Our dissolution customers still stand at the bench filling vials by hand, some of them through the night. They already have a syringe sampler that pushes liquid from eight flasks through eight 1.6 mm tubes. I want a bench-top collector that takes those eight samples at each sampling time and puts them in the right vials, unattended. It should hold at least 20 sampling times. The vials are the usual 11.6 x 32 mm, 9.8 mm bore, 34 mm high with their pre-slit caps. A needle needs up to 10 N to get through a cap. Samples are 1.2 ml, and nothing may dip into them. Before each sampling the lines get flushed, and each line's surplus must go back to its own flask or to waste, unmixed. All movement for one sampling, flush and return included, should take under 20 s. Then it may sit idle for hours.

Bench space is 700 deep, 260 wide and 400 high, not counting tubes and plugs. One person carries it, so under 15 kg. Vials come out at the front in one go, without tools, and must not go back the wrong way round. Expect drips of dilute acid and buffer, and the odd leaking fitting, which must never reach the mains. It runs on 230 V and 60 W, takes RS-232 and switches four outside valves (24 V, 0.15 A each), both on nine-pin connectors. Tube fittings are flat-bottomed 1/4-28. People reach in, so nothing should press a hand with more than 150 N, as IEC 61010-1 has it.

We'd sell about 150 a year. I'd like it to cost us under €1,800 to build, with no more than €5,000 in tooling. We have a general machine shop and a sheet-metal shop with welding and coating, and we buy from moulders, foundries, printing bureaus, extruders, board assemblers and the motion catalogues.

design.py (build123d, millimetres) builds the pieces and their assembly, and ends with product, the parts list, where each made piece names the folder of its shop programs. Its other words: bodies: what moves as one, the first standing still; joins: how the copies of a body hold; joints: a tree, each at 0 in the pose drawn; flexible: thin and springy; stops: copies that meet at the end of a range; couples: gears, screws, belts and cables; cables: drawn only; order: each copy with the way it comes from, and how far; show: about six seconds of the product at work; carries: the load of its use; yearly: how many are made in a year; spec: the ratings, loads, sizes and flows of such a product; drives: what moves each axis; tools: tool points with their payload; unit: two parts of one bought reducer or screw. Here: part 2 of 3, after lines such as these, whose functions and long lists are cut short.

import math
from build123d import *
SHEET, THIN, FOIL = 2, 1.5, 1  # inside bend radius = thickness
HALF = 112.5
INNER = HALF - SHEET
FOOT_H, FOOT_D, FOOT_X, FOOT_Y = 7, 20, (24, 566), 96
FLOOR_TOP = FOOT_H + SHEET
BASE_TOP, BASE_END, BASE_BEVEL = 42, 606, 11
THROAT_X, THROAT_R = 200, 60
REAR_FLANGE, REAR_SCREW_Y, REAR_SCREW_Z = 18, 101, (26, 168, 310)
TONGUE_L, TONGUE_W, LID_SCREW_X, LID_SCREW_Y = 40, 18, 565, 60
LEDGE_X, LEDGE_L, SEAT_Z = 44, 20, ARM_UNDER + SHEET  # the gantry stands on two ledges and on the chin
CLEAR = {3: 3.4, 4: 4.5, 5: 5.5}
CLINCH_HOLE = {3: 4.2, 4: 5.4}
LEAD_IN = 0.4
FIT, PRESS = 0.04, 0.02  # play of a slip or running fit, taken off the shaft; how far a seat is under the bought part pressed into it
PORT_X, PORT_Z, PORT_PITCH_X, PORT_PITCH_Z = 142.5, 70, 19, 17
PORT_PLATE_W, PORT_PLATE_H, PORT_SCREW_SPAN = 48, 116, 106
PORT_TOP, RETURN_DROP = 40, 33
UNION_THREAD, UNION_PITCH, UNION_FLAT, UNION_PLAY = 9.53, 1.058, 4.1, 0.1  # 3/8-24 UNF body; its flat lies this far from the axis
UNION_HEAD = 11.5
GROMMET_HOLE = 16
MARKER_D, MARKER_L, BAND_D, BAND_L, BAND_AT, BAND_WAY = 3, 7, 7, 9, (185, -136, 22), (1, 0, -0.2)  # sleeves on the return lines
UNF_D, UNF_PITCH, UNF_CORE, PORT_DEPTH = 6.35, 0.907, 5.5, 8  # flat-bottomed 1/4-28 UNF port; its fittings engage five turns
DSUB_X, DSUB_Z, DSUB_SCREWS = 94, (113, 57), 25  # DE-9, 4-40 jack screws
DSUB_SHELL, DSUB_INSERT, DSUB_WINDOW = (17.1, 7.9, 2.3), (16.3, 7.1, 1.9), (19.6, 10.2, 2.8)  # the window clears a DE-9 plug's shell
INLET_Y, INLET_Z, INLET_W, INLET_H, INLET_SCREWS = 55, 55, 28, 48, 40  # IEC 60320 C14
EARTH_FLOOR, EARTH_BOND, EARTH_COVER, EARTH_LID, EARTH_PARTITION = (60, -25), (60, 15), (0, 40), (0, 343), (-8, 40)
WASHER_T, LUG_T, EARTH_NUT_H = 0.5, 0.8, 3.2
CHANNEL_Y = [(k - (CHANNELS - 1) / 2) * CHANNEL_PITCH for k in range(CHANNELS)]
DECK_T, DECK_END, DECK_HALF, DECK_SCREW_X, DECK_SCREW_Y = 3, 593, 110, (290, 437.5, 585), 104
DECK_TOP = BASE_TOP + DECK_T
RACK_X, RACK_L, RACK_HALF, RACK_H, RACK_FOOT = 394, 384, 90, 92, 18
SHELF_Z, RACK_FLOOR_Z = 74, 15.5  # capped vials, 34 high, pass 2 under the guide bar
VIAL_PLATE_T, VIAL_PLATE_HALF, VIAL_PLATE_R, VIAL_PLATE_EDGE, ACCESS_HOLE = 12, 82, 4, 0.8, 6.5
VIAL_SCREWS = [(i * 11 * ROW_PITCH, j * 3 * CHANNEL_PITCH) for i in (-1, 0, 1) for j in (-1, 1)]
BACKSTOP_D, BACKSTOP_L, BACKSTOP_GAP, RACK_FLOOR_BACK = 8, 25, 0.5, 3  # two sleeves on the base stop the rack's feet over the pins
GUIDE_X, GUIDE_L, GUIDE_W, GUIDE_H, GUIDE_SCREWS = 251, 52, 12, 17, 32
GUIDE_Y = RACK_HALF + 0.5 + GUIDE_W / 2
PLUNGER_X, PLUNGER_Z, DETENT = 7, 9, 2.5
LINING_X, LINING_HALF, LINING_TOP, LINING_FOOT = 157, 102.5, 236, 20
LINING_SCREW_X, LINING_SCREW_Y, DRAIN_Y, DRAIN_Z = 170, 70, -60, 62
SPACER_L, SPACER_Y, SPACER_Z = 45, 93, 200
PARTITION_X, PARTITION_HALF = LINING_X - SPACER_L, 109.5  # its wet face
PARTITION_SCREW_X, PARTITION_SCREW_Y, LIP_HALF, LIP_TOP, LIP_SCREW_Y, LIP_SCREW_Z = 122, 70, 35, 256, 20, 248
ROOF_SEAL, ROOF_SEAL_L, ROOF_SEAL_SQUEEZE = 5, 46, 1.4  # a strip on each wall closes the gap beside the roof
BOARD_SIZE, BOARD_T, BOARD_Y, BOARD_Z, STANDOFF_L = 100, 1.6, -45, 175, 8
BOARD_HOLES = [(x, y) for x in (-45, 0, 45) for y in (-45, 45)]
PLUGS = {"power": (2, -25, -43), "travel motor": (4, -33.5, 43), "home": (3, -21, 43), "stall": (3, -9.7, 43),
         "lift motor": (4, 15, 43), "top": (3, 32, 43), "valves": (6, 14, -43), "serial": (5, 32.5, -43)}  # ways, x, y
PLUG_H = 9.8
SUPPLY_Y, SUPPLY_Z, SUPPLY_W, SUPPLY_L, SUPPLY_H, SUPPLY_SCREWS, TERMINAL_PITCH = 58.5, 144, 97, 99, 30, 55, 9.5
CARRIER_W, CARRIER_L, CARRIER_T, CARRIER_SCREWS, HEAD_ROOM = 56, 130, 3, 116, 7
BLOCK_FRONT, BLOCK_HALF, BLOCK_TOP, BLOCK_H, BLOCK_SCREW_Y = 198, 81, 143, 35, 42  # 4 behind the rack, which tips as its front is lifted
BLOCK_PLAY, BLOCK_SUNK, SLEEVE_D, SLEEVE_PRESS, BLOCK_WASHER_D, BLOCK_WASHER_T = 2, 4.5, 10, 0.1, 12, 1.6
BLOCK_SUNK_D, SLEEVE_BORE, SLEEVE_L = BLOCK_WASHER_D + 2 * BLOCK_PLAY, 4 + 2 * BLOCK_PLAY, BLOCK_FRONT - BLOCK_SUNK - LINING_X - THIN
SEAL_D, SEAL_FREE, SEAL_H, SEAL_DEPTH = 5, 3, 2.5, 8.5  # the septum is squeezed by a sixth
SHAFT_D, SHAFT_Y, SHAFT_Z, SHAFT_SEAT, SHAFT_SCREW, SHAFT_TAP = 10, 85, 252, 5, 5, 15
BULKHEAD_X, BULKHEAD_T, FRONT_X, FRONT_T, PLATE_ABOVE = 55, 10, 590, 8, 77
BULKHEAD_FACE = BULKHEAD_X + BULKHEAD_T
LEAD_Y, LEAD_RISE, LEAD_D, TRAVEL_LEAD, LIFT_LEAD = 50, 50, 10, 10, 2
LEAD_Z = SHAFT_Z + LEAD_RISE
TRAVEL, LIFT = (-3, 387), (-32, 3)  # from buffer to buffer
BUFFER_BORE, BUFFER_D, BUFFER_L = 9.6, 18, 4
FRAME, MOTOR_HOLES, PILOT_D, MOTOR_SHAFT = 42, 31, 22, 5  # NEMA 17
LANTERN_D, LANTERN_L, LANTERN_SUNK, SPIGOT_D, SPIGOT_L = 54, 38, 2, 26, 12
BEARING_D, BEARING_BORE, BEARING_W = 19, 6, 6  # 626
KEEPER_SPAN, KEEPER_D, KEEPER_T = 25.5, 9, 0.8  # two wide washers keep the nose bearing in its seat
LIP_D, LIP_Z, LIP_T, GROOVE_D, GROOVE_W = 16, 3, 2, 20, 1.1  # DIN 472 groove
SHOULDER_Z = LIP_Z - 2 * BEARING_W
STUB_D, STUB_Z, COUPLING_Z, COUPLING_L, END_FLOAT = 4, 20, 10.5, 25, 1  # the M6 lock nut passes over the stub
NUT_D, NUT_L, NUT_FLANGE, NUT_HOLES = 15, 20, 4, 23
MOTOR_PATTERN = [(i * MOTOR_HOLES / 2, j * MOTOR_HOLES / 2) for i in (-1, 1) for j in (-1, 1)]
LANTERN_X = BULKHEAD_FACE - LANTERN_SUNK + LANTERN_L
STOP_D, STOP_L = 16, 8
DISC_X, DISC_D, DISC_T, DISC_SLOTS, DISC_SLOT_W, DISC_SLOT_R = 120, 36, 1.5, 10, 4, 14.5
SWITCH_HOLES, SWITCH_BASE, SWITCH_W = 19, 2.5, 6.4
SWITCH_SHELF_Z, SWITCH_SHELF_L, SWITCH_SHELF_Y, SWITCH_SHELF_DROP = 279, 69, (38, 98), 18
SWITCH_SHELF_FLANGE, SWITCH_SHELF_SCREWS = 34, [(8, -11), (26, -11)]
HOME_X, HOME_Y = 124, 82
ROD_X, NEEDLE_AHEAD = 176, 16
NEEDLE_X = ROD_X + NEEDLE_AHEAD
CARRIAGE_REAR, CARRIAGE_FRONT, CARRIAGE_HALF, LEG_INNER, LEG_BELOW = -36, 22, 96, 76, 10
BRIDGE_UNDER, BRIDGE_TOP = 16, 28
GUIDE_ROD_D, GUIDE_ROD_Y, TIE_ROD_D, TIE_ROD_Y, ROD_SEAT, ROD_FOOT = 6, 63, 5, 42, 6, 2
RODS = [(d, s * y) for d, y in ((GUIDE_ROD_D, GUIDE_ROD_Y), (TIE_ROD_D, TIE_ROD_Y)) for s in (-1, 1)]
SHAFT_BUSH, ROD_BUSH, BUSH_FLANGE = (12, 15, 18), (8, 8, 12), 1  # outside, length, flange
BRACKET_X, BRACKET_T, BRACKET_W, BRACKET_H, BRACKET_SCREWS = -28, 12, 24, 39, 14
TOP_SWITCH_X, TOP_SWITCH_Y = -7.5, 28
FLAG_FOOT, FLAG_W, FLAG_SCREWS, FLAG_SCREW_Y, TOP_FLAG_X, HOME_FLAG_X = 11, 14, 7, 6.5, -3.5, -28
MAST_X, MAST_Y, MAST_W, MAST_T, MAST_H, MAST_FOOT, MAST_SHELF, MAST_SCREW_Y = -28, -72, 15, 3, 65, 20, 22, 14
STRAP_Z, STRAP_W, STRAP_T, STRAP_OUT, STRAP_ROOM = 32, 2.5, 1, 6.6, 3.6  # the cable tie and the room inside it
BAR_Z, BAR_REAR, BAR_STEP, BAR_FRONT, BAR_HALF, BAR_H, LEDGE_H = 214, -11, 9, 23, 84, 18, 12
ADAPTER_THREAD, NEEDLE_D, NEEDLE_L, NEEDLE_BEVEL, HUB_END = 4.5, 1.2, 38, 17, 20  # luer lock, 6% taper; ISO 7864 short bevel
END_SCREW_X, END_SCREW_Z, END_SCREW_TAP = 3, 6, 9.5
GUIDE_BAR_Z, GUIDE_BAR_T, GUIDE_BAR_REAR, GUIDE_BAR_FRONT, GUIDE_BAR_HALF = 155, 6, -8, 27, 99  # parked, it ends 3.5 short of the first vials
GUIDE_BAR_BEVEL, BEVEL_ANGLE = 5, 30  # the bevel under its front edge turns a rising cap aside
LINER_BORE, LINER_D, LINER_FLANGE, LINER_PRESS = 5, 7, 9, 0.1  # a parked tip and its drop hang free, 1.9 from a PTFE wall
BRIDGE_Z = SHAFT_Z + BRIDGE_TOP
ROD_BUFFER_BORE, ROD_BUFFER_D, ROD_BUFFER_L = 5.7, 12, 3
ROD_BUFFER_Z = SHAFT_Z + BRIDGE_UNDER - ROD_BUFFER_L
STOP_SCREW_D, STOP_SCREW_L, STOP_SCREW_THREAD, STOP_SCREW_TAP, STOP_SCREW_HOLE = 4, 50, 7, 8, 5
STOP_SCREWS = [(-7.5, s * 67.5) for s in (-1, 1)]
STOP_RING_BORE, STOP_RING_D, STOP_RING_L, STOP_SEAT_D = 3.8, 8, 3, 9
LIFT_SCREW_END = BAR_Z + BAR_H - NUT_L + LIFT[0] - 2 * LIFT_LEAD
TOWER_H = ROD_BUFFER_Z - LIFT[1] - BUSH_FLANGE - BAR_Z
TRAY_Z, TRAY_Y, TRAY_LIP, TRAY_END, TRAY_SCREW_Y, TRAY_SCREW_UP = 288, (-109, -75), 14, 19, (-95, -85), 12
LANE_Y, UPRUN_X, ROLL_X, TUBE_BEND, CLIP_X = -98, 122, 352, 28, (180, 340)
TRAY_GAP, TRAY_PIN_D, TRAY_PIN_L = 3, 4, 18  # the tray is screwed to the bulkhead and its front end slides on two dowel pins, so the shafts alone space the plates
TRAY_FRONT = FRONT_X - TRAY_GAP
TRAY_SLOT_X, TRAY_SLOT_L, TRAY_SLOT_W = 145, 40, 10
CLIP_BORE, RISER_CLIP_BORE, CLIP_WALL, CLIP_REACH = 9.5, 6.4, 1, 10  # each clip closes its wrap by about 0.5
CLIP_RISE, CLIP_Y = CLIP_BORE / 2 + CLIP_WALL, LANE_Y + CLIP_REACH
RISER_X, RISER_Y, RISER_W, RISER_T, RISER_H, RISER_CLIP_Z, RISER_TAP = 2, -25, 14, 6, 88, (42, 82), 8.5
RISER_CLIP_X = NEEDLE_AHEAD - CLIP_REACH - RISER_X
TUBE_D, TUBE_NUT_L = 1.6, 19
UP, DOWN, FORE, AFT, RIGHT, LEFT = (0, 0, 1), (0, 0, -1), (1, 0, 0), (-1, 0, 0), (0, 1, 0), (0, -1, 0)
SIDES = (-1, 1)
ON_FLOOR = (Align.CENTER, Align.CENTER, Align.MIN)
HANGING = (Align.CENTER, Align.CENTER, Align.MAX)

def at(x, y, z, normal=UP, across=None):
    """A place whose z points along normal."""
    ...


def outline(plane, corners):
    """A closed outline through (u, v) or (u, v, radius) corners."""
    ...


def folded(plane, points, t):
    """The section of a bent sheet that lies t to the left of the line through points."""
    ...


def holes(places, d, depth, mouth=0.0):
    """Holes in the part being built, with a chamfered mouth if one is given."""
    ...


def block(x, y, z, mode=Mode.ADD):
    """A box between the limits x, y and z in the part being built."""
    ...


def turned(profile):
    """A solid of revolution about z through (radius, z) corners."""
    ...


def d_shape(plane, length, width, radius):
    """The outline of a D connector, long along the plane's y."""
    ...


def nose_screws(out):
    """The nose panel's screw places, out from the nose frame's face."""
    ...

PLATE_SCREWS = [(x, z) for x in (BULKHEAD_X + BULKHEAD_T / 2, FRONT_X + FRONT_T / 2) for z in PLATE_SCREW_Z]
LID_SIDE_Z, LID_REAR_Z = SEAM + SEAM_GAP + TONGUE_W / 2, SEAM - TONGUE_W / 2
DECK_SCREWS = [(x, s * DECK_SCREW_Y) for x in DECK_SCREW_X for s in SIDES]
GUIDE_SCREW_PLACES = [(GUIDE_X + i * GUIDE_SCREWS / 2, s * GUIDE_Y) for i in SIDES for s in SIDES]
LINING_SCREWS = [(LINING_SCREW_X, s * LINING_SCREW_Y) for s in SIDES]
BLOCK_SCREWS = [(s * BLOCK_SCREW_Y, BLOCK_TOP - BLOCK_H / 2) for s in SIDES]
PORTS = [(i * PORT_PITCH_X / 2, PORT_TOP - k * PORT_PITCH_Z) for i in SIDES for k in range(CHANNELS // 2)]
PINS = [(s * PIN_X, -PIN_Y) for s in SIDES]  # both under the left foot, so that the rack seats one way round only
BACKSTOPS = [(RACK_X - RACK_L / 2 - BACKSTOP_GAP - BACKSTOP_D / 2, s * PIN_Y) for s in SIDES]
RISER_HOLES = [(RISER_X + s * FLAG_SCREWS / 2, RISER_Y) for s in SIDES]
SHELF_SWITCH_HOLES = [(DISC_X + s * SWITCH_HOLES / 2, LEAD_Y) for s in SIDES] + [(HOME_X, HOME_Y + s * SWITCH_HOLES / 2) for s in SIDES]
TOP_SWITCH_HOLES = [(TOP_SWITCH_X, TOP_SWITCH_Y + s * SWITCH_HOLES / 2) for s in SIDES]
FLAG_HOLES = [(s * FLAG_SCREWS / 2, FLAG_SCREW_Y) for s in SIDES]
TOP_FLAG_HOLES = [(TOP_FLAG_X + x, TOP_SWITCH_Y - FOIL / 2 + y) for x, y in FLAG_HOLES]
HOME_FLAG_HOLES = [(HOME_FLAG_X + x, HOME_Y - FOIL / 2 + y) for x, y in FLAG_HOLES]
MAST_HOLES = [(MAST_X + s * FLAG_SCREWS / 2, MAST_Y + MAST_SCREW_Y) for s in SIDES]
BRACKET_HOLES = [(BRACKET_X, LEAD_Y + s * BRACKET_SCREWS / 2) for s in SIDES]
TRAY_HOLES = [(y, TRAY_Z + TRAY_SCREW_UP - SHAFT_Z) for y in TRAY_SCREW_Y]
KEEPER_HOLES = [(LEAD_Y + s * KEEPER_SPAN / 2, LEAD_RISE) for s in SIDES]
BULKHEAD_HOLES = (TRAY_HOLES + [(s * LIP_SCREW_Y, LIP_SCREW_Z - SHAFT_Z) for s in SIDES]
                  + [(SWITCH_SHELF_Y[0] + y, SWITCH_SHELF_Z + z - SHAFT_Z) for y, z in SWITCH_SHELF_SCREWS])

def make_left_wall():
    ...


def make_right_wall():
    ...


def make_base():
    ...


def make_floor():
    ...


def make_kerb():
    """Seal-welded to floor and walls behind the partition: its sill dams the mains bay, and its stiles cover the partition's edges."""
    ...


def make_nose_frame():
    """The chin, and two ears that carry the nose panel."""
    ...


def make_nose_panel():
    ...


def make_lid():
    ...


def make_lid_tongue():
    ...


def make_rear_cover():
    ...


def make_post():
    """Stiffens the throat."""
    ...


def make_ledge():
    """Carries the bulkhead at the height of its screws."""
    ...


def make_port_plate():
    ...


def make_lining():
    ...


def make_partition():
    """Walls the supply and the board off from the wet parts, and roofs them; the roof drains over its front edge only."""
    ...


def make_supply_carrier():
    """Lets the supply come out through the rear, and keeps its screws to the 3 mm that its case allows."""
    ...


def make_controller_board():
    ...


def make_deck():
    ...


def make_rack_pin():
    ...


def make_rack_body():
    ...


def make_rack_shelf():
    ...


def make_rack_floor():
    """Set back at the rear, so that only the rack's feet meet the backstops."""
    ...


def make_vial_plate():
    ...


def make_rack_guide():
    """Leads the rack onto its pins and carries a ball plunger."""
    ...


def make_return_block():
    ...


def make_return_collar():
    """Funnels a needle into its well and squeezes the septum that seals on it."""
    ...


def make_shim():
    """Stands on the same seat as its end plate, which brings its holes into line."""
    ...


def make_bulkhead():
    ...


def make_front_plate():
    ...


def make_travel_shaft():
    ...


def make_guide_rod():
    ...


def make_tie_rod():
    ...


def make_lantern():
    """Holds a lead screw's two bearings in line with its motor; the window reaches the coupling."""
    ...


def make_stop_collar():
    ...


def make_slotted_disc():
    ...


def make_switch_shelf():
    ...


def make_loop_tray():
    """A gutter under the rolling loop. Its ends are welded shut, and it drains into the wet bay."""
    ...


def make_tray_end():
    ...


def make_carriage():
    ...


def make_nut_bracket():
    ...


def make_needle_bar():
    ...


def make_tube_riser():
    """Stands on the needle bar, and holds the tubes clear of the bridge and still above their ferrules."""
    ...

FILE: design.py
def make_guide_bar():
    """Holds the vials down as the needles rise; its liners keep a bent needle within a cap's opening or a collar's funnel."""
    heel = GUIDE_BAR_FRONT - GUIDE_BAR_BEVEL * math.tan(math.radians(BEVEL_ANGLE))
    with BuildPart() as part:
        extrude(outline(Plane.XZ, [(GUIDE_BAR_REAR, 0), (heel, 0), (GUIDE_BAR_FRONT, GUIDE_BAR_BEVEL), (GUIDE_BAR_FRONT, GUIDE_BAR_T),
                                   (GUIDE_BAR_REAR, GUIDE_BAR_T)]), GUIDE_BAR_HALF, both=True)
        holes([at(NEEDLE_AHEAD, y, GUIDE_BAR_T) for y in CHANNEL_Y], LINER_D - LINER_PRESS, GUIDE_BAR_T, LEAD_IN)
        for d, y in RODS:
            holes([at(0, y, GUIDE_BAR_T)], d, ROD_FOOT, LEAD_IN)
        holes([at(0, y, 0, DOWN) for d, y in RODS], CLEAR[3], GUIDE_BAR_T, 1.7)  # ISO 10642 head
    return part.part


def flag(blade):
    """An angle whose upright leg goes on as the blade, from (x, z) corners."""
    with BuildPart() as part:
        extrude(folded(Plane.YZ, [(0, 3 * FOIL), (0, 0), (FLAG_FOOT, 0)], FOIL), FLAG_W / 2, both=True)
        extrude(outline(Plane.XZ, [(-FLAG_W / 2, 3 * FOIL), (FLAG_W / 2, 3 * FOIL), *blade]), FOIL, dir=RIGHT)
        holes([at(x, y, FOIL) for x, y in FLAG_HOLES], CLEAR[3], FOIL)
    return part.part


def make_top_flag():
    w, top = FLAG_W / 2, SHAFT_Z + BRIDGE_UNDER - 7 - BAR_Z - BAR_H
    return flag([(w, 6), (6 - w, 14), (6 - w, top), (-w, top)])


def make_home_flag():
    tip = HOME_X - 1 - ROD_X - HOME_FLAG_X
    return flag([(FLAG_W / 2, 11), (tip, 11), (tip, 4), (-FLAG_W / 2, 4)])


def make_loop_mast():
    """Its shelf holds the rolling loop's moving end over the tray."""
    shelf = MAST_H - MAST_T
    with BuildPart() as part:
        extrude(folded(Plane.YZ, [(-MAST_SHELF, shelf), (0, shelf), (0, 0), (MAST_FOOT, 0)], MAST_T), MAST_W / 2, both=True)
        holes([at(s * FLAG_SCREWS / 2, MAST_SCREW_Y, MAST_T) for s in SIDES], CLEAR[3], MAST_T)
        holes([at(0, CLIP_Y - MAST_Y, MAST_H)], CLINCH_HOLE[3], MAST_T)
    return part.part


# ---- Bought parts

def ring(inside, outside, z0, z1):
    return turned([(inside / 2, z0), (outside / 2, z0), (outside / 2, z1), (inside / 2, z1)])


def shank(d, length):
    return [(0, -length), (0.38 * d, -length), (d / 2, 0.12 * d - length)]


def make_pan_screw(d, length):
    across, high = {3: (5.6, 2.4), 4: (8, 3.1)}[d]
    with BuildPart() as part:
        add(turned(shank(d, length) + [(d / 2, 0), (across / 2, 0), (across / 2, high, 0.58 * high), (0, high)]))
        with Locations((0, 0, high)):
            Box(d, 0.2 * d, high / 2, align=HANGING, mode=Mode.SUBTRACT)
            Box(0.2 * d, d, high / 2, align=HANGING, mode=Mode.SUBTRACT)
    return part.part


def socketed(profile, top, key, depth):
    with BuildPart() as part:
        add(turned(profile))
        with BuildSketch(Plane.XY.offset(top)):
            RegularPolygon(key / 2, 6, major_radius=False)
        extrude(amount=-depth, mode=Mode.SUBTRACT)
    return part.part


def make_cap_screw(d, length):
    r, key = {3: (2.75, 2.5), 4: (3.5, 3), 5: (4.25, 4)}[d]
    return socketed(shank(d, length) + [(d / 2, 0), (r, 0), (r, 0.9 * d), (r - 0.1 * d, d), (0, d)], d, key, 0.55 * d)


def make_stop_screw():
    """An ISO 7379 shoulder screw; its shoulder bears on z = 0."""
    r, top = STOP_SCREW_D / 2, STOP_SCREW_L + 3
    return socketed(shank(3, STOP_SCREW_THREAD) + [(1.5, 0), (r, 0), (r, STOP_SCREW_L), (3.5, STOP_SCREW_L), (3.5, top - 0.3), (3.2, top), (0, top)], top, 2, 2)


def make_countersunk_screw():
    return socketed(shank(3, 10) + [(1.5, -1.86), (3.36, 0), (0, 0)], 0, 2, 1.3)


def make_set_screw():
    return socketed(shank(3, 3) + [(1.5, 0), (0, 0)], 0, 1.5, 1.2)


def make_hexagon(d, flats, high):
    with BuildPart() as part:
        with BuildSketch():
            RegularPolygon(flats / 2, 6, major_radius=False)
            Circle(d / 2, mode=Mode.SUBTRACT)
        extrude(amount=high)
    return part.part


def make_lock_nut(d):
    """ISO 10511, with a nylon insert."""
    flats, hexagon, high = {3: (5.5, 2.4, 4), 6: (10, 5.2, 7)}[d]
    with BuildPart() as part:
        add(make_hexagon(d, flats, hexagon))
        add(turned([(d / 2, hexagon), (0.47 * flats, hexagon), (0.4 * flats, high), (d / 2, high)]))
    return part.part


def make_clinch_nut(d):
    across, high = {3: (6.3, 1.5), 4: (7.9, 2)}[d]
    neck = CLINCH_HOLE[d] / 2
    return turned([(d / 2, -0.9), (neck, -0.9), (neck, 0), (across / 2, 0), (across / 2, high), (d / 2, high)])


def make_stud():
    return turned([(0, 0), (2, 0), (2, 9.5), (1.5, 10), (0, 10)])


def make_dowel_pin(d, length):
    r, c = d / 2, d / 10
    return turned([(0, 0), (r - c, 0), (r, c), (r, length - c), (r - c, length), (0, length)])


def make_foot(d, high):
    return turned([(0, 0), (0, -high), (0.42 * d, -high), (d / 2, 0)])


def make_bushing(bore, outside, length, flange):
    return turned([(bore / 2, -length), (outside / 2 - 0.3, -length), (outside / 2, 0.6 - length), (outside / 2, 0), (flange / 2, 0), (flange / 2, BUSH_FLANGE), (bore / 2, BUSH_FLANGE)])


def make_circlip():
    with BuildPart() as part:
        with BuildSketch():
            Circle(GROOVE_D / 2)
            with Locations((0.4, 0)):
                Circle(GROOVE_D / 2 - 1.9, mode=Mode.SUBTRACT)
            with Locations((GROOVE_D / 2, 0)):
                Rectangle(6, 4, mode=Mode.SUBTRACT)
        extrude(amount=-1)
    return part.part


def make_motor(length):
    """A NEMA 17 stepper: front face at z = 0, socket on its -y side."""
    with BuildPart() as part:
        Box(FRAME, FRAME, length, align=HANGING)
        chamfer(part.edges().filter_by(Axis.Z), 4)
        Cylinder((PILOT_D - FIT) / 2, 2, align=ON_FLOOR)
        block((-8, 8), (-FRAME / 2 - 6, -FRAME / 2), (-12, -4))
        holes([at(0, 0, 2)], MOTOR_SHAFT + 0.1, length)
        holes([at(0, 0, -10)], 22.4, length - 20)
        holes([at(x, y, 0) for x, y in MOTOR_PATTERN], 3, 5)
    return part.part


def make_rotor(length, shaft):
    with BuildPart() as part:
        add(turned([(0, 2 - length), (MOTOR_SHAFT / 2, 2 - length), (MOTOR_SHAFT / 2, shaft - 0.4), (MOTOR_SHAFT / 2 - 0.4, shaft), (0, shaft)]))
        add(ring(MOTOR_SHAFT, 22, 10.5 - length, -10.5))
        block((2, 3), (-3, 3), (shaft - 10, shaft), Mode.SUBTRACT)
    return part.part


def make_coupling():
    with BuildPart() as part:
        add(ring(STUB_D, 19, 0, COUPLING_L))
        holes([at(0, 0, COUPLING_L)], MOTOR_SHAFT, COUPLING_Z + COUPLING_L - STUB_Z - 0.5)
        for k in (-1, 0, 1):  # the helical beam
            add(ring(10, 20, COUPLING_L / 2 + 2.5 * k - 0.3, COUPLING_L / 2 + 2.5 * k + 0.3), mode=Mode.SUBTRACT)
        holes([at(9.5, 5.5, z, FORE) for z in (4, COUPLING_L - 4)], 4.5, 5)  # clamp screws
    return part.part


def make_lead_screw(end, journal):
    """Rolled thread drawn plain; z = 0 lies at the lantern's shoulder."""
    r, j, stub = (LEAD_D - FIT) / 2, BEARING_BORE / 2, STUB_D / 2
    tail = [(0, end - journal), (j - 0.4, end - journal), (j, end - journal + 0.4), (j, end), (r, end)] if journal else [(0, end), (r - 0.5, end), (r, end + 0.5)]
    return turned(tail + [(r, SHOULDER_Z), (j, SHOULDER_Z), (j, COUPLING_Z - 0.5), (j - 0.5, COUPLING_Z), (stub, COUPLING_Z),
                          (stub, STUB_Z - 0.4), (stub - 0.4, STUB_Z), (0, STUB_Z)])


def make_lead_nut():
    with BuildPart() as part:
        Cylinder(15, NUT_FLANGE, align=ON_FLOOR)
        Box(40, 16, 10, mode=Mode.INTERSECT)
        Cylinder((NUT_D - FIT) / 2, NUT_L, align=HANGING)
        holes([at(0, 0, NUT_FLANGE)], LEAD_D, NUT_L + NUT_FLANGE)
        holes([at(s * NUT_HOLES / 2, 0, NUT_FLANGE) for s in SIDES], CLEAR[3], NUT_FLANGE)
    return part.part


def make_optical_switch():
    with BuildPart() as part:
        with BuildSketch():
            SlotOverall(24.6, SWITCH_W)
        extrude(amount=SWITCH_BASE)
        Box(12.5, SWITCH_W, 10.8, align=ON_FLOOR)
        block((-1.6, 1.6), (-4, 4), (SWITCH_BASE, 11), Mode.SUBTRACT)
        holes([at(s * SWITCH_HOLES / 2, 0, SWITCH_BASE) for s in SIDES], 3.2, SWITCH_BASE)
    return part.part


def make_tube_clip(bore):
    """A P-clip: screw at the origin, loop along y."""
    rise = bore / 2 + CLIP_WALL
    with BuildPart() as part:
        with BuildSketch(Plane.XZ):
            with Locations((CLIP_REACH, rise)):
                Circle(rise)
            with Locations((-4, 0)):
                Rectangle(CLIP_REACH + 4, 2, align=Align.MIN)
            with Locations((CLIP_REACH, rise)):
                Circle(bore / 2, mode=Mode.SUBTRACT)
        extrude(amount=4, both=True)
        holes([at(0, 0, 2)], CLEAR[3], 2)
    return part.part


def make_cable_tie():
    """Round the mast's upright and two cables at its rear edge."""
    z, rear, front = (-STRAP_W / 2, STRAP_W / 2), -MAST_W / 2 - STRAP_OUT, MAST_W / 2
    with BuildPart() as part:
        block((rear - STRAP_T, front + STRAP_T), (-STRAP_T, STRAP_ROOM + STRAP_T), z)
        block((rear, front), (0, STRAP_ROOM), z, Mode.SUBTRACT)
        block((0, 4.5), (STRAP_ROOM, STRAP_ROOM + 3.5), (-2.3, 2.3))  # ratchet head
    return part.part


def make_slot_grommet():
    with BuildPart() as part:
        for grow, z, high in ((4, -1, 1), (0, 0, THIN), (4, THIN, 1)):
            with BuildSketch(Plane.XY.offset(z)):
                SlotOverall(TRAY_SLOT_L + grow, TRAY_SLOT_W + grow)
                SlotOverall(TRAY_SLOT_L - 2, TRAY_SLOT_W - 2, mode=Mode.SUBTRACT)
            extrude(amount=high)
    return part.part


def make_roof_seal():
    with BuildPart() as part:
        Box(ROOF_SEAL_L, ROOF_SEAL, ROOF_SEAL, align=(Align.MIN, Align.CENTER, Align.MIN))
    return part.part


def make_tube_nut():
    """Ferrule face at z = 0."""
    with BuildPart() as part:
        add(turned([(0.85, 0), (2.4, 0), (2.4, 3), (UNF_D / 2, 3), (UNF_D / 2, 11), (4, 11), (4, TUBE_NUT_L), (0.85, TUBE_NUT_L)]))
        holes([Rot(0, 0, 45 * k) * at(4.4, 0, TUBE_NUT_L) for k in range(8)], 1.6, 8)
    return part.part


def ported(profile, top):
    """A union of 18 with a flat-bottomed port in each end."""
    ends = [at(0, 0, top), at(0, 0, top - 18, DOWN)]
    with BuildPart() as part:
        add(turned([(0.5, top - 18), *profile, (0.5, top)]))
        holes(ends, UNF_CORE, PORT_DEPTH)
        holes(ends, UNF_D, PORT_DEPTH - 1.5)
    return part.part


def make_inlet_union():
    with BuildPart() as part:
        add(ported([(UNION_THREAD / 2, -15), (UNION_THREAD / 2, 0), (UNION_HEAD / 2, 0), (UNION_HEAD / 2, 3, 0.6)], 3))
        block((UNION_FLAT, UNION_THREAD), (-UNION_THREAD, UNION_THREAD), (-15, 0), Mode.SUBTRACT)
    return part.part


def make_line_union():
    return ported([(5, -10, 0.6), (5, PORT_DEPTH, 0.6)], PORT_DEPTH)


def make_luer_adapter():  # the lock thread inside the skirt is left out
    return turned([(0.5, ADAPTER_THREAD), (UNF_D / 2, ADAPTER_THREAD), (UNF_D / 2, 0), (5.25, 0, 1), (5.25, -9.5), (3.9, -9.5), (3.9, -3),
                   (2.15, -3), (1.94, -10), (0.5, -10)])


def make_needle_hub():
    return turned([(2.09, -5), (3.75, -5), (3.75, -7.5), (3.2, -7.5), (3.2, -15), (1.8, -HUB_END), (NEEDLE_D / 2, -HUB_END), (NEEDLE_D / 2, -13), (1.85, -13)])


def make_needle():
    tip, r, rise = -HUB_END - NEEDLE_L, NEEDLE_D / 2, 1 / math.tan(math.radians(NEEDLE_BEVEL))
    with BuildPart() as part:
        add(ring(0.8, NEEDLE_D, tip, -13))
        extrude(outline(Plane.XZ, [(-1, tip - (1 - r) * rise), (1, tip - (1 - r) * rise), (1, tip + (1 + r) * rise)]), 1, both=True, mode=Mode.SUBTRACT)  # bevel
    return part.part


def make_grommet():
    r = GROMMET_HOLE / 2
    return turned([(4.5, 3, 1), (11, 3, 2), (11, 0), (r, 0), (r, -THIN), (r + 1, -THIN), (r, -THIN - 2), (4.5, -THIN - 2, 1)])


def make_connector_shell():
    """DE-9, mounted from inside: z = 0 is the wall's inner face."""
    with BuildPart() as part:
        with BuildSketch():
            RectangleRounded(12.5, 30.8, 1)
        extrude(amount=-1)
        with Locations(*[(0, s * DSUB_SCREWS / 2, 0) for s in SIDES]):
            Cylinder(2.5, 5, align=HANGING)
        extrude(d_shape(Plane.XY, *DSUB_SHELL), 6, dir=UP)
        extrude(d_shape(Plane.XY, *DSUB_INSERT), 6, both=True, mode=Mode.SUBTRACT)
        holes([at(0, s * DSUB_SCREWS / 2, 0) for s in SIDES], 2.85, 5)
    return part.part


def make_connector_insert():
    with BuildPart() as part:
        extrude(d_shape(Plane.XY, *DSUB_INSERT), 6, both=True)
        holes([at(-1.42, 2.77 * (k - 2), 6) for k in range(5)] + [at(1.42, 2.77 * (k - 1.5), 6) for k in range(4)], 1.1, 5)
    return part.part


def make_jack_screw():
    with BuildPart() as part:
        add(make_hexagon(2.85, 4.75, 4.5))
        Cylinder(1.5, 1, align=ON_FLOOR)
        Cylinder(2.85 / 2, 6, align=HANGING)
    return part.part


def make_dust_cap():
    with BuildPart() as part:
        extrude(d_shape(Plane.XY.offset(SHEET), 20.8, 12, 3.5), 5.5, dir=UP)
        extrude(d_shape(Plane.XY, *DSUB_SHELL), 6, dir=UP, mode=Mode.SUBTRACT)
    return part.part


def make_mains_inlet():
    """Flange on z = 0, body and three tabs below."""
    with BuildPart() as part:
        with BuildSketch():
            RectangleRounded(INLET_SCREWS + 9, INLET_H + 8, 4)
        extrude(amount=2.5)
        with BuildSketch():
            RectangleRounded(INLET_W, INLET_H, 2)
        extrude(amount=-40)
        extrude(outline(Plane.XY.offset(2.5), [(-12, -21), (12, -21), (12, -9), (8, -5), (-8, -5), (-12, -9)]), 16, dir=DOWN, mode=Mode.SUBTRACT)
        for x, y in ((-7, -15), (7, -15), (0, -11)):  # pins
            block((x - 1, x + 1), (y - 2, y + 2), (-14, 0))
        block((-12, 12), (-2, 6), (2, 3.2))  # fuse drawer
        block((-9, 9), (10, 21), (2, 5))  # rocker
        for x, y in ((-7, -8), (7, -8), (0, 8)):  # tabs
            block((x - 0.4, x + 0.4), (y - 3.15, y + 3.15), (-48, -40))
        holes([at(s * INLET_SCREWS / 2, 0, 2.5) for s in SIDES], CLEAR[3], 2.5)
    return part.part


def make_supply():
    """Base on z = 0, five screw terminals along its -y edge."""
    edge = -SUPPLY_L / 2
    with BuildPart() as part:
        Box(SUPPLY_W, SUPPLY_L, SUPPLY_H, align=ON_FLOOR)
        block((-SUPPLY_W / 2, SUPPLY_W / 2), (edge, edge + 14), (7, SUPPLY_H), Mode.SUBTRACT)
        block((-TERMINAL_PITCH * 2.5, TERMINAL_PITCH * 2.5), (edge, edge + 12), (7, 16))
        with Locations((0, edge + 6, 16)), GridLocations(TERMINAL_PITCH, 0, 5, 1):
            Cylinder(3, 2, align=ON_FLOOR)
        with Locations((0, 7, SUPPLY_H)), GridLocations(7, 0, 12, 1):  # vents
            Box(3, 64, 1, align=HANGING, mode=Mode.SUBTRACT)
        holes([at(0, s * SUPPLY_SCREWS / 2, 0, DOWN) for s in SIDES], 3, 5.5)
    return part.part


def make_plug(ways):
    """A 2.5 mm shrouded header with its keyed plug in it."""
    span = 2.5 * (ways - 1)
    with BuildPart() as part:
        Box(span + 4.9, 5.75, 7, align=ON_FLOOR)
        Box(span + 3.2, 4.1, PLUG_H, align=ON_FLOOR)
        with Locations((0, -2.4, 7)), GridLocations(span, 0, 2, 1):
            Box(1, 0.8, PLUG_H - 7, align=ON_FLOOR)
    return part.part


def make_earth_lug():
    with BuildPart() as part:
        Cylinder(4, LUG_T, align=ON_FLOOR)
        block((0, 8), (-1.8, 1.8), (0, LUG_T))
        with Locations(at(7, 0, 1.9, FORE)):
            Cylinder(1.7, 7, align=ON_FLOOR)
        holes([at(0, 0, LUG_T)], 4.3, LUG_T)
    return part.part


def make_toothed_washer():
    with BuildPart() as part:
        add(ring(4.3, 8, 0, WASHER_T))
        with PolarLocations(4, 8):
            Box(1.6, 1, 2, mode=Mode.SUBTRACT)
    return part.part


def make_ball_plunger():  # the sprung ball is drawn in one with its case
    """Nose at z = 0, ball below."""
    with BuildPart() as part:
        Cylinder(3, GUIDE_W + 4, align=ON_FLOOR)
        with Locations((0, 0, 0.75)):
            Sphere(1.75)
        block((-3, 3), (-0.5, 0.5), (GUIDE_W + 2.5, GUIDE_W + 4), Mode.SUBTRACT)
    return part.part


def make_seal():  # the slit, which shuts when the needle is out, is drawn as the needle's hole
    return ring(NEEDLE_D, SEAL_D, 0, SEAL_FREE)


# ---- Where the copies stand. A table lists the copies of one piece by what they belong to.

def on(origin, points, z, normal=UP):
    return [origin * at(x, y, z, normal) for x, y in points]


def inside(places):
    return [place * at(0, 0, 0, DOWN) for place in places]


HOME = Location()
RACK = Pos(RACK_X, 0, DECK_TOP)
CARRIAGE = Pos(ROD_X, 0, SHAFT_Z)
MAST = CARRIAGE * Pos(MAST_X, MAST_Y, BRIDGE_TOP)
STRAP = MAST * Pos(0, 0, STRAP_Z)
BAR = Pos(ROD_X, 0, BAR_Z)
RISER = BAR * Pos(RISER_X, RISER_Y, BAR_H)
STATION = Pos(NEEDLE_X, 0, BLOCK_TOP)
SLEEVES = [at(BLOCK_FRONT - BLOCK_SUNK, y, z, FORE) for y, z in BLOCK_SCREWS]
PORT_PLATE = at(PORT_X, -HALF, PORT_Z, LEFT)
BOARD = at(PARTITION_X - STANDOFF_L, BOARD_Y, BOARD_Z, AFT, LEFT)
CARRIER = at(PARTITION_X - THIN, SUPPLY_Y, SUPPLY_Z, AFT, LEFT)
SUPPLY = CARRIER * Pos(0, 0, CARRIER_T)
INLET = at(0, INLET_Y, INLET_Z, AFT, LEFT)
TRAVEL_DRIVE = at(LANTERN_X, LEAD_Y, LEAD_Z, AFT, UP)
LIFT_DRIVE = at(ROD_X, 0, BRIDGE_Z)
DRIVES = (TRAVEL_DRIVE, LIFT_DRIVE)
TRAVEL_MOTOR = at(BULKHEAD_X, LEAD_Y, LEAD_Z, FORE)
LIFT_MOTOR = at(ROD_X, 0, BRIDGE_Z + LANTERN_L, DOWN, RIGHT)
TRAVEL_NUT = at(ROD_X + BRACKET_X - BRACKET_T / 2, LEAD_Y, LEAD_Z, AFT, UP)
LIFT_NUT = at(ROD_X, 0, BAR_Z + BAR_H, UP, RIGHT)
DISC = at(DISC_X - DISC_T / 2, LEAD_Y, LEAD_Z, FORE, UP)
BEARINGS = [drive * Pos(0, 0, LIP_Z - k * BEARING_W) for drive in DRIVES for k in (1, 2)] + [at(FRONT_X, LEAD_Y, LEAD_Z, FORE)]
REAR_BUFFER_X = ROD_X + CARRIAGE_REAR - BUSH_FLANGE + TRAVEL[0] - BUFFER_L
STOP_COLLARS = [at(REAR_BUFFER_X - STOP_L, s * SHAFT_Y, SHAFT_Z, FORE, DOWN) for s in SIDES]
SET_SCREWS = [place * at((SHAFT_D - FIT) / 2 + 3, 0, STOP_L / 2, FORE) for place in STOP_COLLARS + [DISC * Pos(0, 0, DISC_T)]]
TONGUES = [at(LID_SCREW_X, s * INNER, LID_SIDE_Z, (0, -s, 0)) for s in SIDES] + [at(SHEET, s * LID_SCREW_Y, LID_REAR_Z, FORE, DOWN) for s in SIDES]
DSUBS = [at(DSUB_X, -INNER, z, LEFT) for z in DSUB_Z]
NEEDLES = on(BAR, [(NEEDLE_AHEAD, y) for y in CHANNEL_Y], 0)
PLUNGERS = [at(GUIDE_X + PLUNGER_X, s * (GUIDE_Y - GUIDE_W / 2), DECK_TOP + PLUNGER_Z, (0, s, 0)) for s in SIDES]
TRAY_CLIPS = [at(x, CLIP_Y, TRAY_Z + THIN, UP, LEFT) for x in CLIP_X]
MAST_CLIP = MAST * at(0, CLIP_Y - MAST_Y, MAST_H, UP, LEFT)
RISER_CLIPS = [RISER * at(RISER_CLIP_X, -RISER_T / 2, z, LEFT) for z in RISER_CLIP_Z]
# Earth points, masked from the coat; a toothed washer bites between sheet and lug. The inlet's lug has a stud of its own; the last stud takes the four bonding leads.
EARTHS = [at(*EARTH_FLOOR, FLOOR_TOP, UP, LEFT), at(SHEET, *EARTH_COVER, FORE, DOWN), at(SHEET, *EARTH_LID, FORE, DOWN),
          at(PARTITION_X - THIN, *EARTH_PARTITION, AFT, LEFT), Pos(*EARTH_BOND, FLOOR_TOP)]
EARTH_SHEETS = [("Floor-1", SHEET), ("Rear cover-1", SHEET), ("Lid-1", SHEET), ("Partition-1", THIN), ("Floor-1", SHEET)]
LUGS = [place * Pos(0, 0, WASHER_T) for place in EARTHS[:4]] + [EARTHS[4] * Pos(0, 0, WASHER_T + k * LUG_T) * Rot(0, 0, 90 * k) for k in range(4)]
EARTH_NUTS = [place * Pos(0, 0, LUG_T) for place in LUGS[:4] + LUGS[-1:]]
LINE_ENDS = [(222, -150, 190), (256, -157, 185), (274, -176, 200), (268, -192, 225), (230, -198, 220), (316, -172, 170), (292, -142, 165), (338, -153, 160)]  # x, y, heading
LINE_PLACES = [Pos(x, y, 5) * Rot(0, 0, heading) * at(TUBE_NUT_L, 0, 0, AFT) for x, y, heading in LINE_ENDS]
MARKERS = [at(372 + 3 * k, (place * Pos(0, 0, TUBE_NUT_L)).position.Y + 6 - k, MARKER_D / 2, AFT) for k, place in enumerate(LINE_PLACES)]
PLUG_PLACES = {ways: {name: [BOARD * Pos(x, y, BOARD_T)] for name, (n, x, y) in PLUGS.items() if n == ways} for ways in (2, 3, 4, 5, 6)}

TABLES = {
    "Clinch nut M3": {
        "floor": on(HOME, [(PARTITION_SCREW_X, s * PARTITION_SCREW_Y) for s in SIDES], FOOT_H, DOWN),
        "base": on(HOME, DECK_SCREWS + GUIDE_SCREW_PLACES + LINING_SCREWS, BASE_TOP - SHEET, DOWN),
        "left wall": [at(2 * SHEET, -REAR_SCREW_Y, z, FORE) for z in REAR_SCREW_Z] + [at(PORT_X, -INNER, PORT_Z + s * PORT_SCREW_SPAN / 2, RIGHT) for s in SIDES],
        "right wall": [at(2 * SHEET, REAR_SCREW_Y, z, FORE) for z in REAR_SCREW_Z],
        "nose frame": inside(nose_screws(-SHEET)),
        "rear cover": [at(SHEET, INLET_Y + s * INLET_SCREWS / 2, INLET_Z, FORE) for s in SIDES],
        "partition": [at(BULKHEAD_FACE + THIN, s * LIP_SCREW_Y, LIP_SCREW_Z, FORE) for s in SIDES] + on(CARRIER, [(0, s * CARRIER_SCREWS / 2) for s in SIDES], -THIN, DOWN),
        "switch shelf": on(HOME, SHELF_SWITCH_HOLES, SWITCH_SHELF_Z - THIN, DOWN) + [at(BULKHEAD_FACE + THIN, SWITCH_SHELF_Y[0] + y, SWITCH_SHELF_Z + z, FORE) for y, z in SWITCH_SHELF_SCREWS],
        "loop tray": [place * at(0, 0, -THIN, DOWN) for place in TRAY_CLIPS],
        "tray end-1": [at(BULKHEAD_FACE + THIN, y, SHAFT_Z + z, FORE) for y, z in TRAY_HOLES],
        "loop mast": [MAST_CLIP * at(0, 0, -MAST_T, DOWN)],
        "rack shelf": on(RACK, VIAL_SCREWS, SHELF_Z - THIN, DOWN)},
    "Clinch nut M4": {"lid": [place * Pos(0, 0, SHEET) for place in TONGUES], "lining": [at(LINING_X, y, z, AFT) for y, z in BLOCK_SCREWS],
                      "base": on(HOME, BACKSTOPS, BASE_TOP - SHEET, DOWN)},
    "Standoff": {"partition": on(BOARD, BOARD_HOLES, -STANDOFF_L)},
    "Wall screw": {"gantry": [at(x, s * HALF, z, (0, s, 0)) for s in SIDES for x, z in PLATE_SCREWS]},
    "Lid screw": {"lid": [place * at(0, 0, -SHEET, DOWN) for place in TONGUES]},
    "Panel screw": {
        "nose": nose_screws(SHEET),
        "rear": [at(0, s * REAR_SCREW_Y, z, AFT) for s in SIDES for z in REAR_SCREW_Z],
        "ports": on(PORT_PLATE, [(0, s * PORT_SCREW_SPAN / 2) for s in SIDES], THIN),
        "inlet": on(INLET, [(s * INLET_SCREWS / 2, 0) for s in SIDES], 2.5)},
    "Screw M3x6": {
        "board": on(BOARD, BOARD_HOLES, BOARD_T),
        "supply": on(CARRIER, [(0, s * SUPPLY_SCREWS / 2) for s in SIDES], 0, DOWN),
        "lining": on(HOME, LINING_SCREWS, BASE_TOP + THIN),
        "partition": on(HOME, [(PARTITION_SCREW_X, s * PARTITION_SCREW_Y) for s in SIDES], FLOOR_TOP + THIN),
        "tray clips": [place * Pos(0, 0, 2) for place in TRAY_CLIPS]},
    "Screw M3x8": {
        "deck": on(HOME, DECK_SCREWS, DECK_TOP),
        "carrier": on(CARRIER, [(0, s * CARRIER_SCREWS / 2) for s in SIDES], CARRIER_T),
        "switches": on(HOME, SHELF_SWITCH_HOLES, SWITCH_SHELF_Z + SWITCH_BASE),
        "nose bearing": [at(FRONT_X - KEEPER_T, y, SHAFT_Z + z, AFT) for y, z in KEEPER_HOLES],
        "mast clip": [MAST_CLIP * Pos(0, 0, 2)],
        "mast": on(CARRIAGE, MAST_HOLES, BRIDGE_TOP + MAST_T),
        "home flag": on(CARRIAGE, HOME_FLAG_HOLES, BRIDGE_TOP + FOIL),
        "top switch": on(CARRIAGE, TOP_SWITCH_HOLES, BRIDGE_UNDER - SWITCH_BASE, DOWN),
        "top flag": on(BAR, TOP_FLAG_HOLES, BAR_H + FOIL),
        "riser clips": [place * Pos(0, 0, 2) for place in RISER_CLIPS]},
    "Screw M3x16": {
        "vial plate": on(RACK, VIAL_SCREWS, SHELF_Z + VIAL_PLATE_T),
        **{name: [at(BULKHEAD_X, y, SHAFT_Z + z, AFT) for y, z in BULKHEAD_HOLES[2 * k:2 * k + 2]] for k, name in enumerate(("tray rear", "lip", "switch shelf"))}},
    "Screw M3x25": {"guides": on(HOME, GUIDE_SCREW_PLACES, DECK_TOP + GUIDE_H)},
    "Screw M4x8": {
        "partition": [at(PARTITION_X - THIN, s * SPACER_Y, SPACER_Z, AFT) for s in SIDES],
        "lining": [at(LINING_X + THIN, s * SPACER_Y, SPACER_Z, FORE) for s in SIDES],
        "bar ends": [BAR * at(END_SCREW_X, s * BAR_HALF, END_SCREW_Z, (0, s, 0)) for s in SIDES]},
    "Cap screw M3x12": {
        "rods": on(CARRIAGE, [(0, y) for d, y in RODS], BRIDGE_TOP),
        "travel nut": on(TRAVEL_NUT, [(s * NUT_HOLES / 2, 0) for s in SIDES], NUT_FLANGE)},
    "Tray pin": {"front plate": [at(FRONT_X + FRONT_T, y, SHAFT_Z + z, AFT) for y, z in TRAY_HOLES]},
    "Keeper washer": {"nose bearing": [at(FRONT_X, y, SHAFT_Z + z, AFT) for y, z in KEEPER_HOLES]},
    "Flange nut": {"lift nut": on(LIFT_NUT, [(s * NUT_HOLES / 2, 0) for s in SIDES], NUT_FLANGE)},
    "Cap screw M3x25": {"lift nut": on(BAR, [(0, s * NUT_HOLES / 2) for s in SIDES], 3, DOWN), "riser": on(BAR, RISER_HOLES, 0, DOWN)},
    "Cap screw M3x50": {"travel": on(TRAVEL_DRIVE, MOTOR_PATTERN, 0, DOWN), "lift": on(CARRIAGE, MOTOR_PATTERN, BRIDGE_UNDER + 4, DOWN)},
    "Cap screw M5x16": {end: [at(x, s * SHAFT_Y, SHAFT_Z, way) for s in SIDES] for end, x, way in (("rear", BULKHEAD_X, AFT), ("front", FRONT_X + FRONT_T, FORE))},
    "Screw M4x45": {"return block": [place * Pos(0, 0, BLOCK_WASHER_T) for place in SLEEVES]},
    "Cap screw M4x30": {"backstops": on(HOME, BACKSTOPS, BASE_TOP + BACKSTOP_L)},
    "Cap screw M4x20": {"bracket": on(CARRIAGE, BRACKET_HOLES, BRIDGE_UNDER, DOWN)},
    "Countersunk screw": {"rods": on(HOME, [(ROD_X, y) for d, y in RODS], GUIDE_BAR_Z, DOWN)},
    "Set screw": {"shafts": SET_SCREWS[:2], "disc": SET_SCREWS[2:]},
    "Jack screw": {"connectors": [place * Pos(0, s * DSUB_SCREWS / 2, SHEET) for place in DSUBS for s in SIDES]},
    "Shaft bushing": {"carriage": [CARRIAGE * at(x, s * SHAFT_Y, 0, way) for x, way in ((CARRIAGE_REAR, AFT), (CARRIAGE_FRONT, FORE)) for s in SIDES]},
    "Rod bushing": {"bar": [BAR * at(0, s * GUIDE_ROD_Y, z, way) for z, way in ((0, DOWN), (TOWER_H, UP)) for s in SIDES]},
    "Tube nut": {
        "inlets": on(PORT_PLATE, PORTS, THIN + PORT_DEPTH - 15, DOWN),
        "needles": [place * Pos(0, 0, ADAPTER_THREAD) for place in NEEDLES],
        "returns": on(STATION, [(0, y) for y in CHANNEL_Y], PORT_DEPTH - BLOCK_H, DOWN),
        "ends": LINE_PLACES},
    **{f"Plug {ways}-way": table for ways, table in PLUG_PLACES.items()},
}


def copies(name, piece):
    return [place * piece for places in TABLES[name].values() for place in places]


def many(piece, places):
    return [place * piece for place in places]


if __name__ == "__main__":
    assembly = Compound(children=[
        HOME * make_left_wall(),  # Left wall-1
        HOME * make_right_wall(),  # Right wall-1
        HOME * make_base(),  # Base-1
        HOME * make_floor(),  # Floor-1
        HOME * make_nose_frame(),  # Nose frame-1
        HOME * make_nose_panel(),  # Nose panel-1
        HOME * make_lid(),  # Lid-1
        *many(make_lid_tongue(), TONGUES),  # Lid tongue
        HOME * make_rear_cover(),  # Rear cover-1
        *many(make_post(), [at(THROAT_X, -INNER, BASE_TOP, UP, RIGHT), at(THROAT_X, INNER, BASE_TOP, UP, AFT)]),  # Post
        *many(make_ledge(), [at(LEDGE_X + LEDGE_L, -INNER, SEAT_Z, AFT, RIGHT), at(LEDGE_X, INNER, SEAT_Z, FORE, LEFT)]),  # Ledge
        at(PARTITION_X - THIN - SHEET, 0, FLOOR_TOP, FORE) * make_kerb(),  # Kerb-1
        *many(make_foot(FOOT_D, FOOT_H), [Pos(x, s * FOOT_Y, FOOT_H) for x in FOOT_X for s in SIDES]),  # Foot
        HOME * make_lining(),  # Lining-1
        HOME * make_partition(),  # Partition-1
        *many(make_roof_seal(), [Pos(BULKHEAD_FACE + THIN, s * (INNER - ROOF_SEAL / 2), LINING_TOP - ROOF_SEAL_SQUEEZE) for s in SIDES]),  # Roof seal
        *many(make_hexagon(4, 7, SPACER_L), [at(PARTITION_X, s * SPACER_Y, SPACER_Z, FORE) for s in SIDES]),  # Spacer
        BOARD * make_controller_board(),  # Controller board-1
        *copies("Plug 2-way", make_plug(2)),  # Plug 2-way
        *copies("Plug 3-way", make_plug(3)),  # Plug 3-way
        *copies("Plug 4-way", make_plug(4)),  # Plug 4-way
        *copies("Plug 5-way", make_plug(5)),  # Plug 5-way
        *copies("Plug 6-way", make_plug(6)),  # Plug 6-way
        CARRIER * make_supply_carrier(),  # Supply carrier-1
        SUPPLY * make_supply(),  # Power supply-1
        INLET * make_mains_inlet(),  # Mains inlet-1
        *many(make_stud(), [place * Pos(0, 0, -t) for place, (_, t) in zip(EARTHS, EARTH_SHEETS)]),  # Earth stud
        *many(make_earth_lug(), LUGS),  # Earth lug
        *many(make_toothed_washer(), EARTHS),  # Toothed washer
        *many(make_hexagon(4, 7, EARTH_NUT_H), EARTH_NUTS),  # Earth nut
        *many(make_connector_shell(), DSUBS),  # Connector shell
        *many(make_connector_insert(), DSUBS),  # Connector insert
        *copies("Jack screw", make_jack_screw()),  # Jack screw
        DSUBS[0] * make_dust_cap(),  # Dust cap-1
        PORT_PLATE * make_port_plate(),  # Port plate-1
        *many(make_inlet_union(), on(PORT_PLATE, PORTS, THIN)),  # Inlet union
        *many(make_hexagon(UNION_THREAD, 12.7, 3.2), on(PORT_PLATE, PORTS, 0, DOWN)),  # Union nut
        *many(make_grommet(), [PORT_PLATE * Pos(0, -RETURN_DROP, THIN), at(LINING_X + THIN, DRAIN_Y, DRAIN_Z, FORE)]),  # Grommet
        *copies("Tube nut", make_tube_nut()),  # Tube nut
        *many(make_line_union(), LINE_PLACES),  # Line union
        *many(ring(TUBE_D, MARKER_D, -MARKER_L / 2, MARKER_L / 2), MARKERS),  # Marker sleeve
        STATION * make_return_block(),  # Return block-1
        *many(ring(SLEEVE_BORE, SLEEVE_D, -SLEEVE_L, 0), SLEEVES),  # Block sleeve
        *many(ring(4.3, BLOCK_WASHER_D, 0, BLOCK_WASHER_T), SLEEVES),  # Block washer
        *many(make_return_collar(), [STATION * Pos(0, y, 0) for y in CHANNEL_Y]),  # Return collar
        *many(make_seal(), [STATION * Pos(0, y, -SEAL_DEPTH) for y in CHANNEL_Y]),  # Needle seal
        Pos(RACK_X, 0, BASE_TOP) * make_deck(),  # Deck-1
        *many(make_rack_pin(), on(RACK, PINS, -DECK_T)),  # Rack pin
        *many(ring(4.3, BACKSTOP_D, 0, BACKSTOP_L), on(HOME, BACKSTOPS, BASE_TOP)),  # Backstop
        *many(make_rack_guide(), [Pos(GUIDE_X, s * GUIDE_Y, DECK_TOP) for s in SIDES]),  # Rack guide
        *many(make_ball_plunger(), PLUNGERS),  # Ball plunger
        *many(make_hexagon(6, 10, 3), [place * Pos(0, 0, GUIDE_W) for place in PLUNGERS]),  # Plunger nut
        RACK * make_rack_body(),  # Rack body-1
        RACK * Pos(0, 0, SHELF_Z) * make_rack_shelf(),  # Rack shelf-1
        RACK * Pos(0, 0, RACK_FLOOR_Z) * make_rack_floor(),  # Rack floor-1
        RACK * Pos(0, 0, SHELF_Z) * make_vial_plate(),  # Vial plate-1
        Pos(BULKHEAD_X, 0, SHAFT_Z) * make_bulkhead(),  # Bulkhead-1
        Pos(FRONT_X, 0, SHAFT_Z) * make_front_plate(),  # Front plate-1
        *many(make_shim(), [at(x, INNER, SEAT_Z, LEFT) for x in (BULKHEAD_X + BULKHEAD_T / 2, FRONT_X + FRONT_T / 2)]),  # Shim
        *many(make_travel_shaft(), [at(BULKHEAD_FACE - SHAFT_SEAT, s * SHAFT_Y, SHAFT_Z, FORE) for s in SIDES]),  # Travel shaft
        *many(ring(BUFFER_BORE, BUFFER_D, 0, BUFFER_L), [at(x, s * SHAFT_Y, SHAFT_Z, FORE) for x in (REAR_BUFFER_X, FRONT_X - BUFFER_L) for s in SIDES]),  # Buffer
        *many(make_stop_collar(), STOP_COLLARS),  # Stop collar
        *many(make_lantern(), DRIVES),  # Lantern
        *many(ring(10.8, BEARING_D, 0, BEARING_W), BEARINGS),  # Outer ring
        *many(ring(BEARING_BORE, 10.2, 0, BEARING_W), BEARINGS),  # Inner ring
        *copies("Keeper washer", ring(3.2, KEEPER_D, 0, KEEPER_T)),  # Keeper washer
        *many(make_circlip(), [drive * Pos(0, 0, SHOULDER_Z) for drive in DRIVES]),  # Circlip
        *many(make_lock_nut(6), [drive * Pos(0, 0, LIP_Z) for drive in DRIVES]),  # Lock nut
        *many(make_coupling(), [drive * Pos(0, 0, COUPLING_Z) for drive in DRIVES]),  # Coupling
        TRAVEL_MOTOR * make_motor(40),  # Travel motor-1
        TRAVEL_MOTOR * make_rotor(40, 24),  # Travel rotor-1
        TRAVEL_DRIVE * make_lead_screw(LANTERN_X - FRONT_X + END_FLOAT, BEARING_W + 2 * END_FLOAT),  # Travel screw-1
        TRAVEL_NUT * make_lead_nut(),  # Travel nut-1
        DISC * make_slotted_disc(),  # Slotted disc-1
        Pos(BULKHEAD_FACE, SWITCH_SHELF_Y[0], SWITCH_SHELF_Z) * make_switch_shelf(),  # Switch shelf-1
        *many(make_optical_switch(), [Pos(DISC_X, LEAD_Y, SWITCH_SHELF_Z), at(HOME_X, HOME_Y, SWITCH_SHELF_Z, UP, RIGHT),
                                      CARRIAGE * at(TOP_SWITCH_X, TOP_SWITCH_Y, BRIDGE_UNDER, DOWN, RIGHT)]),  # Optical switch
        Pos(BULKHEAD_FACE, 0, TRAY_Z) * make_loop_tray(),  # Loop tray-1
        *many(make_tray_end(), [at(x, 0, TRAY_Z, FORE) for x in (BULKHEAD_FACE, TRAY_FRONT - THIN)]),  # Tray end
        *copies("Tray pin", make_dowel_pin(TRAY_PIN_D, TRAY_PIN_L)),  # Tray pin
        Pos(TRAY_SLOT_X, LANE_Y, TRAY_Z) * make_slot_grommet(),  # Slot grommet-1
        *many(make_tube_clip(CLIP_BORE), TRAY_CLIPS + [MAST_CLIP]),  # Tube clip
        CARRIAGE * make_carriage(),  # Carriage-1
        *copies("Shaft bushing", make_bushing(SHAFT_D, *SHAFT_BUSH)),  # Shaft bushing
        CARRIAGE * Pos(BRACKET_X, LEAD_Y, BRIDGE_TOP) * make_nut_bracket(),  # Nut bracket-1
        CARRIAGE * Pos(HOME_FLAG_X, HOME_Y - FOIL / 2, BRIDGE_TOP) * make_home_flag(),  # Home flag-1
        MAST * make_loop_mast(),  # Loop mast-1
        STRAP * make_cable_tie(),  # Cable tie-1
        LIFT_MOTOR * make_motor(34),  # Lift motor-1
        LIFT_MOTOR * make_rotor(34, 16),  # Lift rotor-1
        LIFT_DRIVE * make_lead_screw(LIFT_SCREW_END - BRIDGE_Z, 0),  # Lift screw-1
        LIFT_NUT * make_lead_nut(),  # Lift nut-1
        *many(make_guide_rod(), [Pos(ROD_X, s * GUIDE_ROD_Y, GUIDE_BAR_Z + GUIDE_BAR_T - ROD_FOOT) for s in SIDES]),  # Guide rod
        *many(make_tie_rod(), [Pos(ROD_X, s * TIE_ROD_Y, GUIDE_BAR_Z + GUIDE_BAR_T - ROD_FOOT) for s in SIDES]),  # Tie rod
        Pos(ROD_X, 0, GUIDE_BAR_Z) * make_guide_bar(),  # Guide bar-1
        *many(make_bushing(LINER_BORE, LINER_D, GUIDE_BAR_T, LINER_FLANGE), [Pos(NEEDLE_X, y, GUIDE_BAR_Z + GUIDE_BAR_T) for y in CHANNEL_Y]),  # Needle liner
        *many(ring(ROD_BUFFER_BORE, ROD_BUFFER_D, 0, ROD_BUFFER_L), [Pos(ROD_X, s * GUIDE_ROD_Y, ROD_BUFFER_Z) for s in SIDES]),  # Rod buffer
        BAR * make_needle_bar(),  # Needle bar-1
        *many(make_stop_screw(), on(BAR, STOP_SCREWS, TOWER_H)),  # Stop screw
        *many(ring(STOP_RING_BORE, STOP_RING_D, -STOP_RING_L, 0), on(BAR, STOP_SCREWS, TOWER_H + STOP_SCREW_L)),  # Stop ring
        RISER * make_tube_riser(),  # Tube riser-1
        *many(make_tube_clip(RISER_CLIP_BORE), RISER_CLIPS),  # Riser clip
        *copies("Rod bushing", make_bushing(GUIDE_ROD_D, *ROD_BUSH)),  # Rod bushing
        BAR * Pos(TOP_FLAG_X, TOP_SWITCH_Y - FOIL / 2, BAR_H) * make_top_flag(),  # Top flag-1
        *many(make_luer_adapter(), NEEDLES),  # Luer adapter
        *many(make_needle_hub(), NEEDLES),  # Needle hub
        *many(make_needle(), NEEDLES),  # Needle
        *copies("Clinch nut M3", make_clinch_nut(3)),  # Clinch nut M3
        *copies("Clinch nut M4", make_clinch_nut(4)),  # Clinch nut M4
        *copies("Standoff", ring(3, CLINCH_HOLE[3], 0, STANDOFF_L)),  # Standoff
        *copies("Wall screw", make_pan_screw(4, 12)),  # Wall screw
        *copies("Lid screw", make_pan_screw(4, 8)),  # Lid screw
        *copies("Panel screw", make_pan_screw(3, 8)),  # Panel screw
        *copies("Screw M3x6", make_pan_screw(3, 6)),  # Screw M3x6
        *copies("Screw M3x8", make_pan_screw(3, 8)),  # Screw M3x8
        *copies("Screw M3x16", make_pan_screw(3, 16)),  # Screw M3x16
        *copies("Screw M3x25", make_pan_screw(3, 25)),  # Screw M3x25
        *copies("Screw M4x8", make_pan_screw(4, 8)),  # Screw M4x8
        *copies("Screw M4x45", make_pan_screw(4, 45)),  # Screw M4x45
        *copies("Cap screw M3x12", make_cap_screw(3, 12)),  # Cap screw M3x12
        *copies("Cap screw M3x25", make_cap_screw(3, 25)),  # Cap screw M3x25
        *copies("Flange nut", make_lock_nut(3)),  # Flange nut
        *copies("Cap screw M3x50", make_cap_screw(3, 50)),  # Cap screw M3x50
        *copies("Cap screw M4x20", make_cap_screw(4, 20)),  # Cap screw M4x20
        *copies("Cap screw M4x30", make_cap_screw(4, 30)),  # Cap screw M4x30
        *copies("Cap screw M5x16", make_cap_screw(SHAFT_SCREW, 16)),  # Cap screw M5x16
        *copies("Countersunk screw", make_countersunk_screw()),  # Countersunk screw
        *copies("Set screw", make_set_screw()),  # Set screw
    ])


# ---- Names, steps and cable ways for the product

def names(piece, *keys):
    """The copies that a table lists under keys."""
    every = [key for key, places in TABLES[piece].items() for _ in places]
    return [f"{piece}-{k + 1}" for k, key in enumerate(every) if key in keys]


def span(piece, first, last):
    return [f"{piece}-{k}" for k in range(first, last + 1)]


def put(what, way=None, travel=30, **more):
    return {"put": [what] if isinstance(what, str) else what, **({"from": way, "travel": travel} if way else {}), **more}
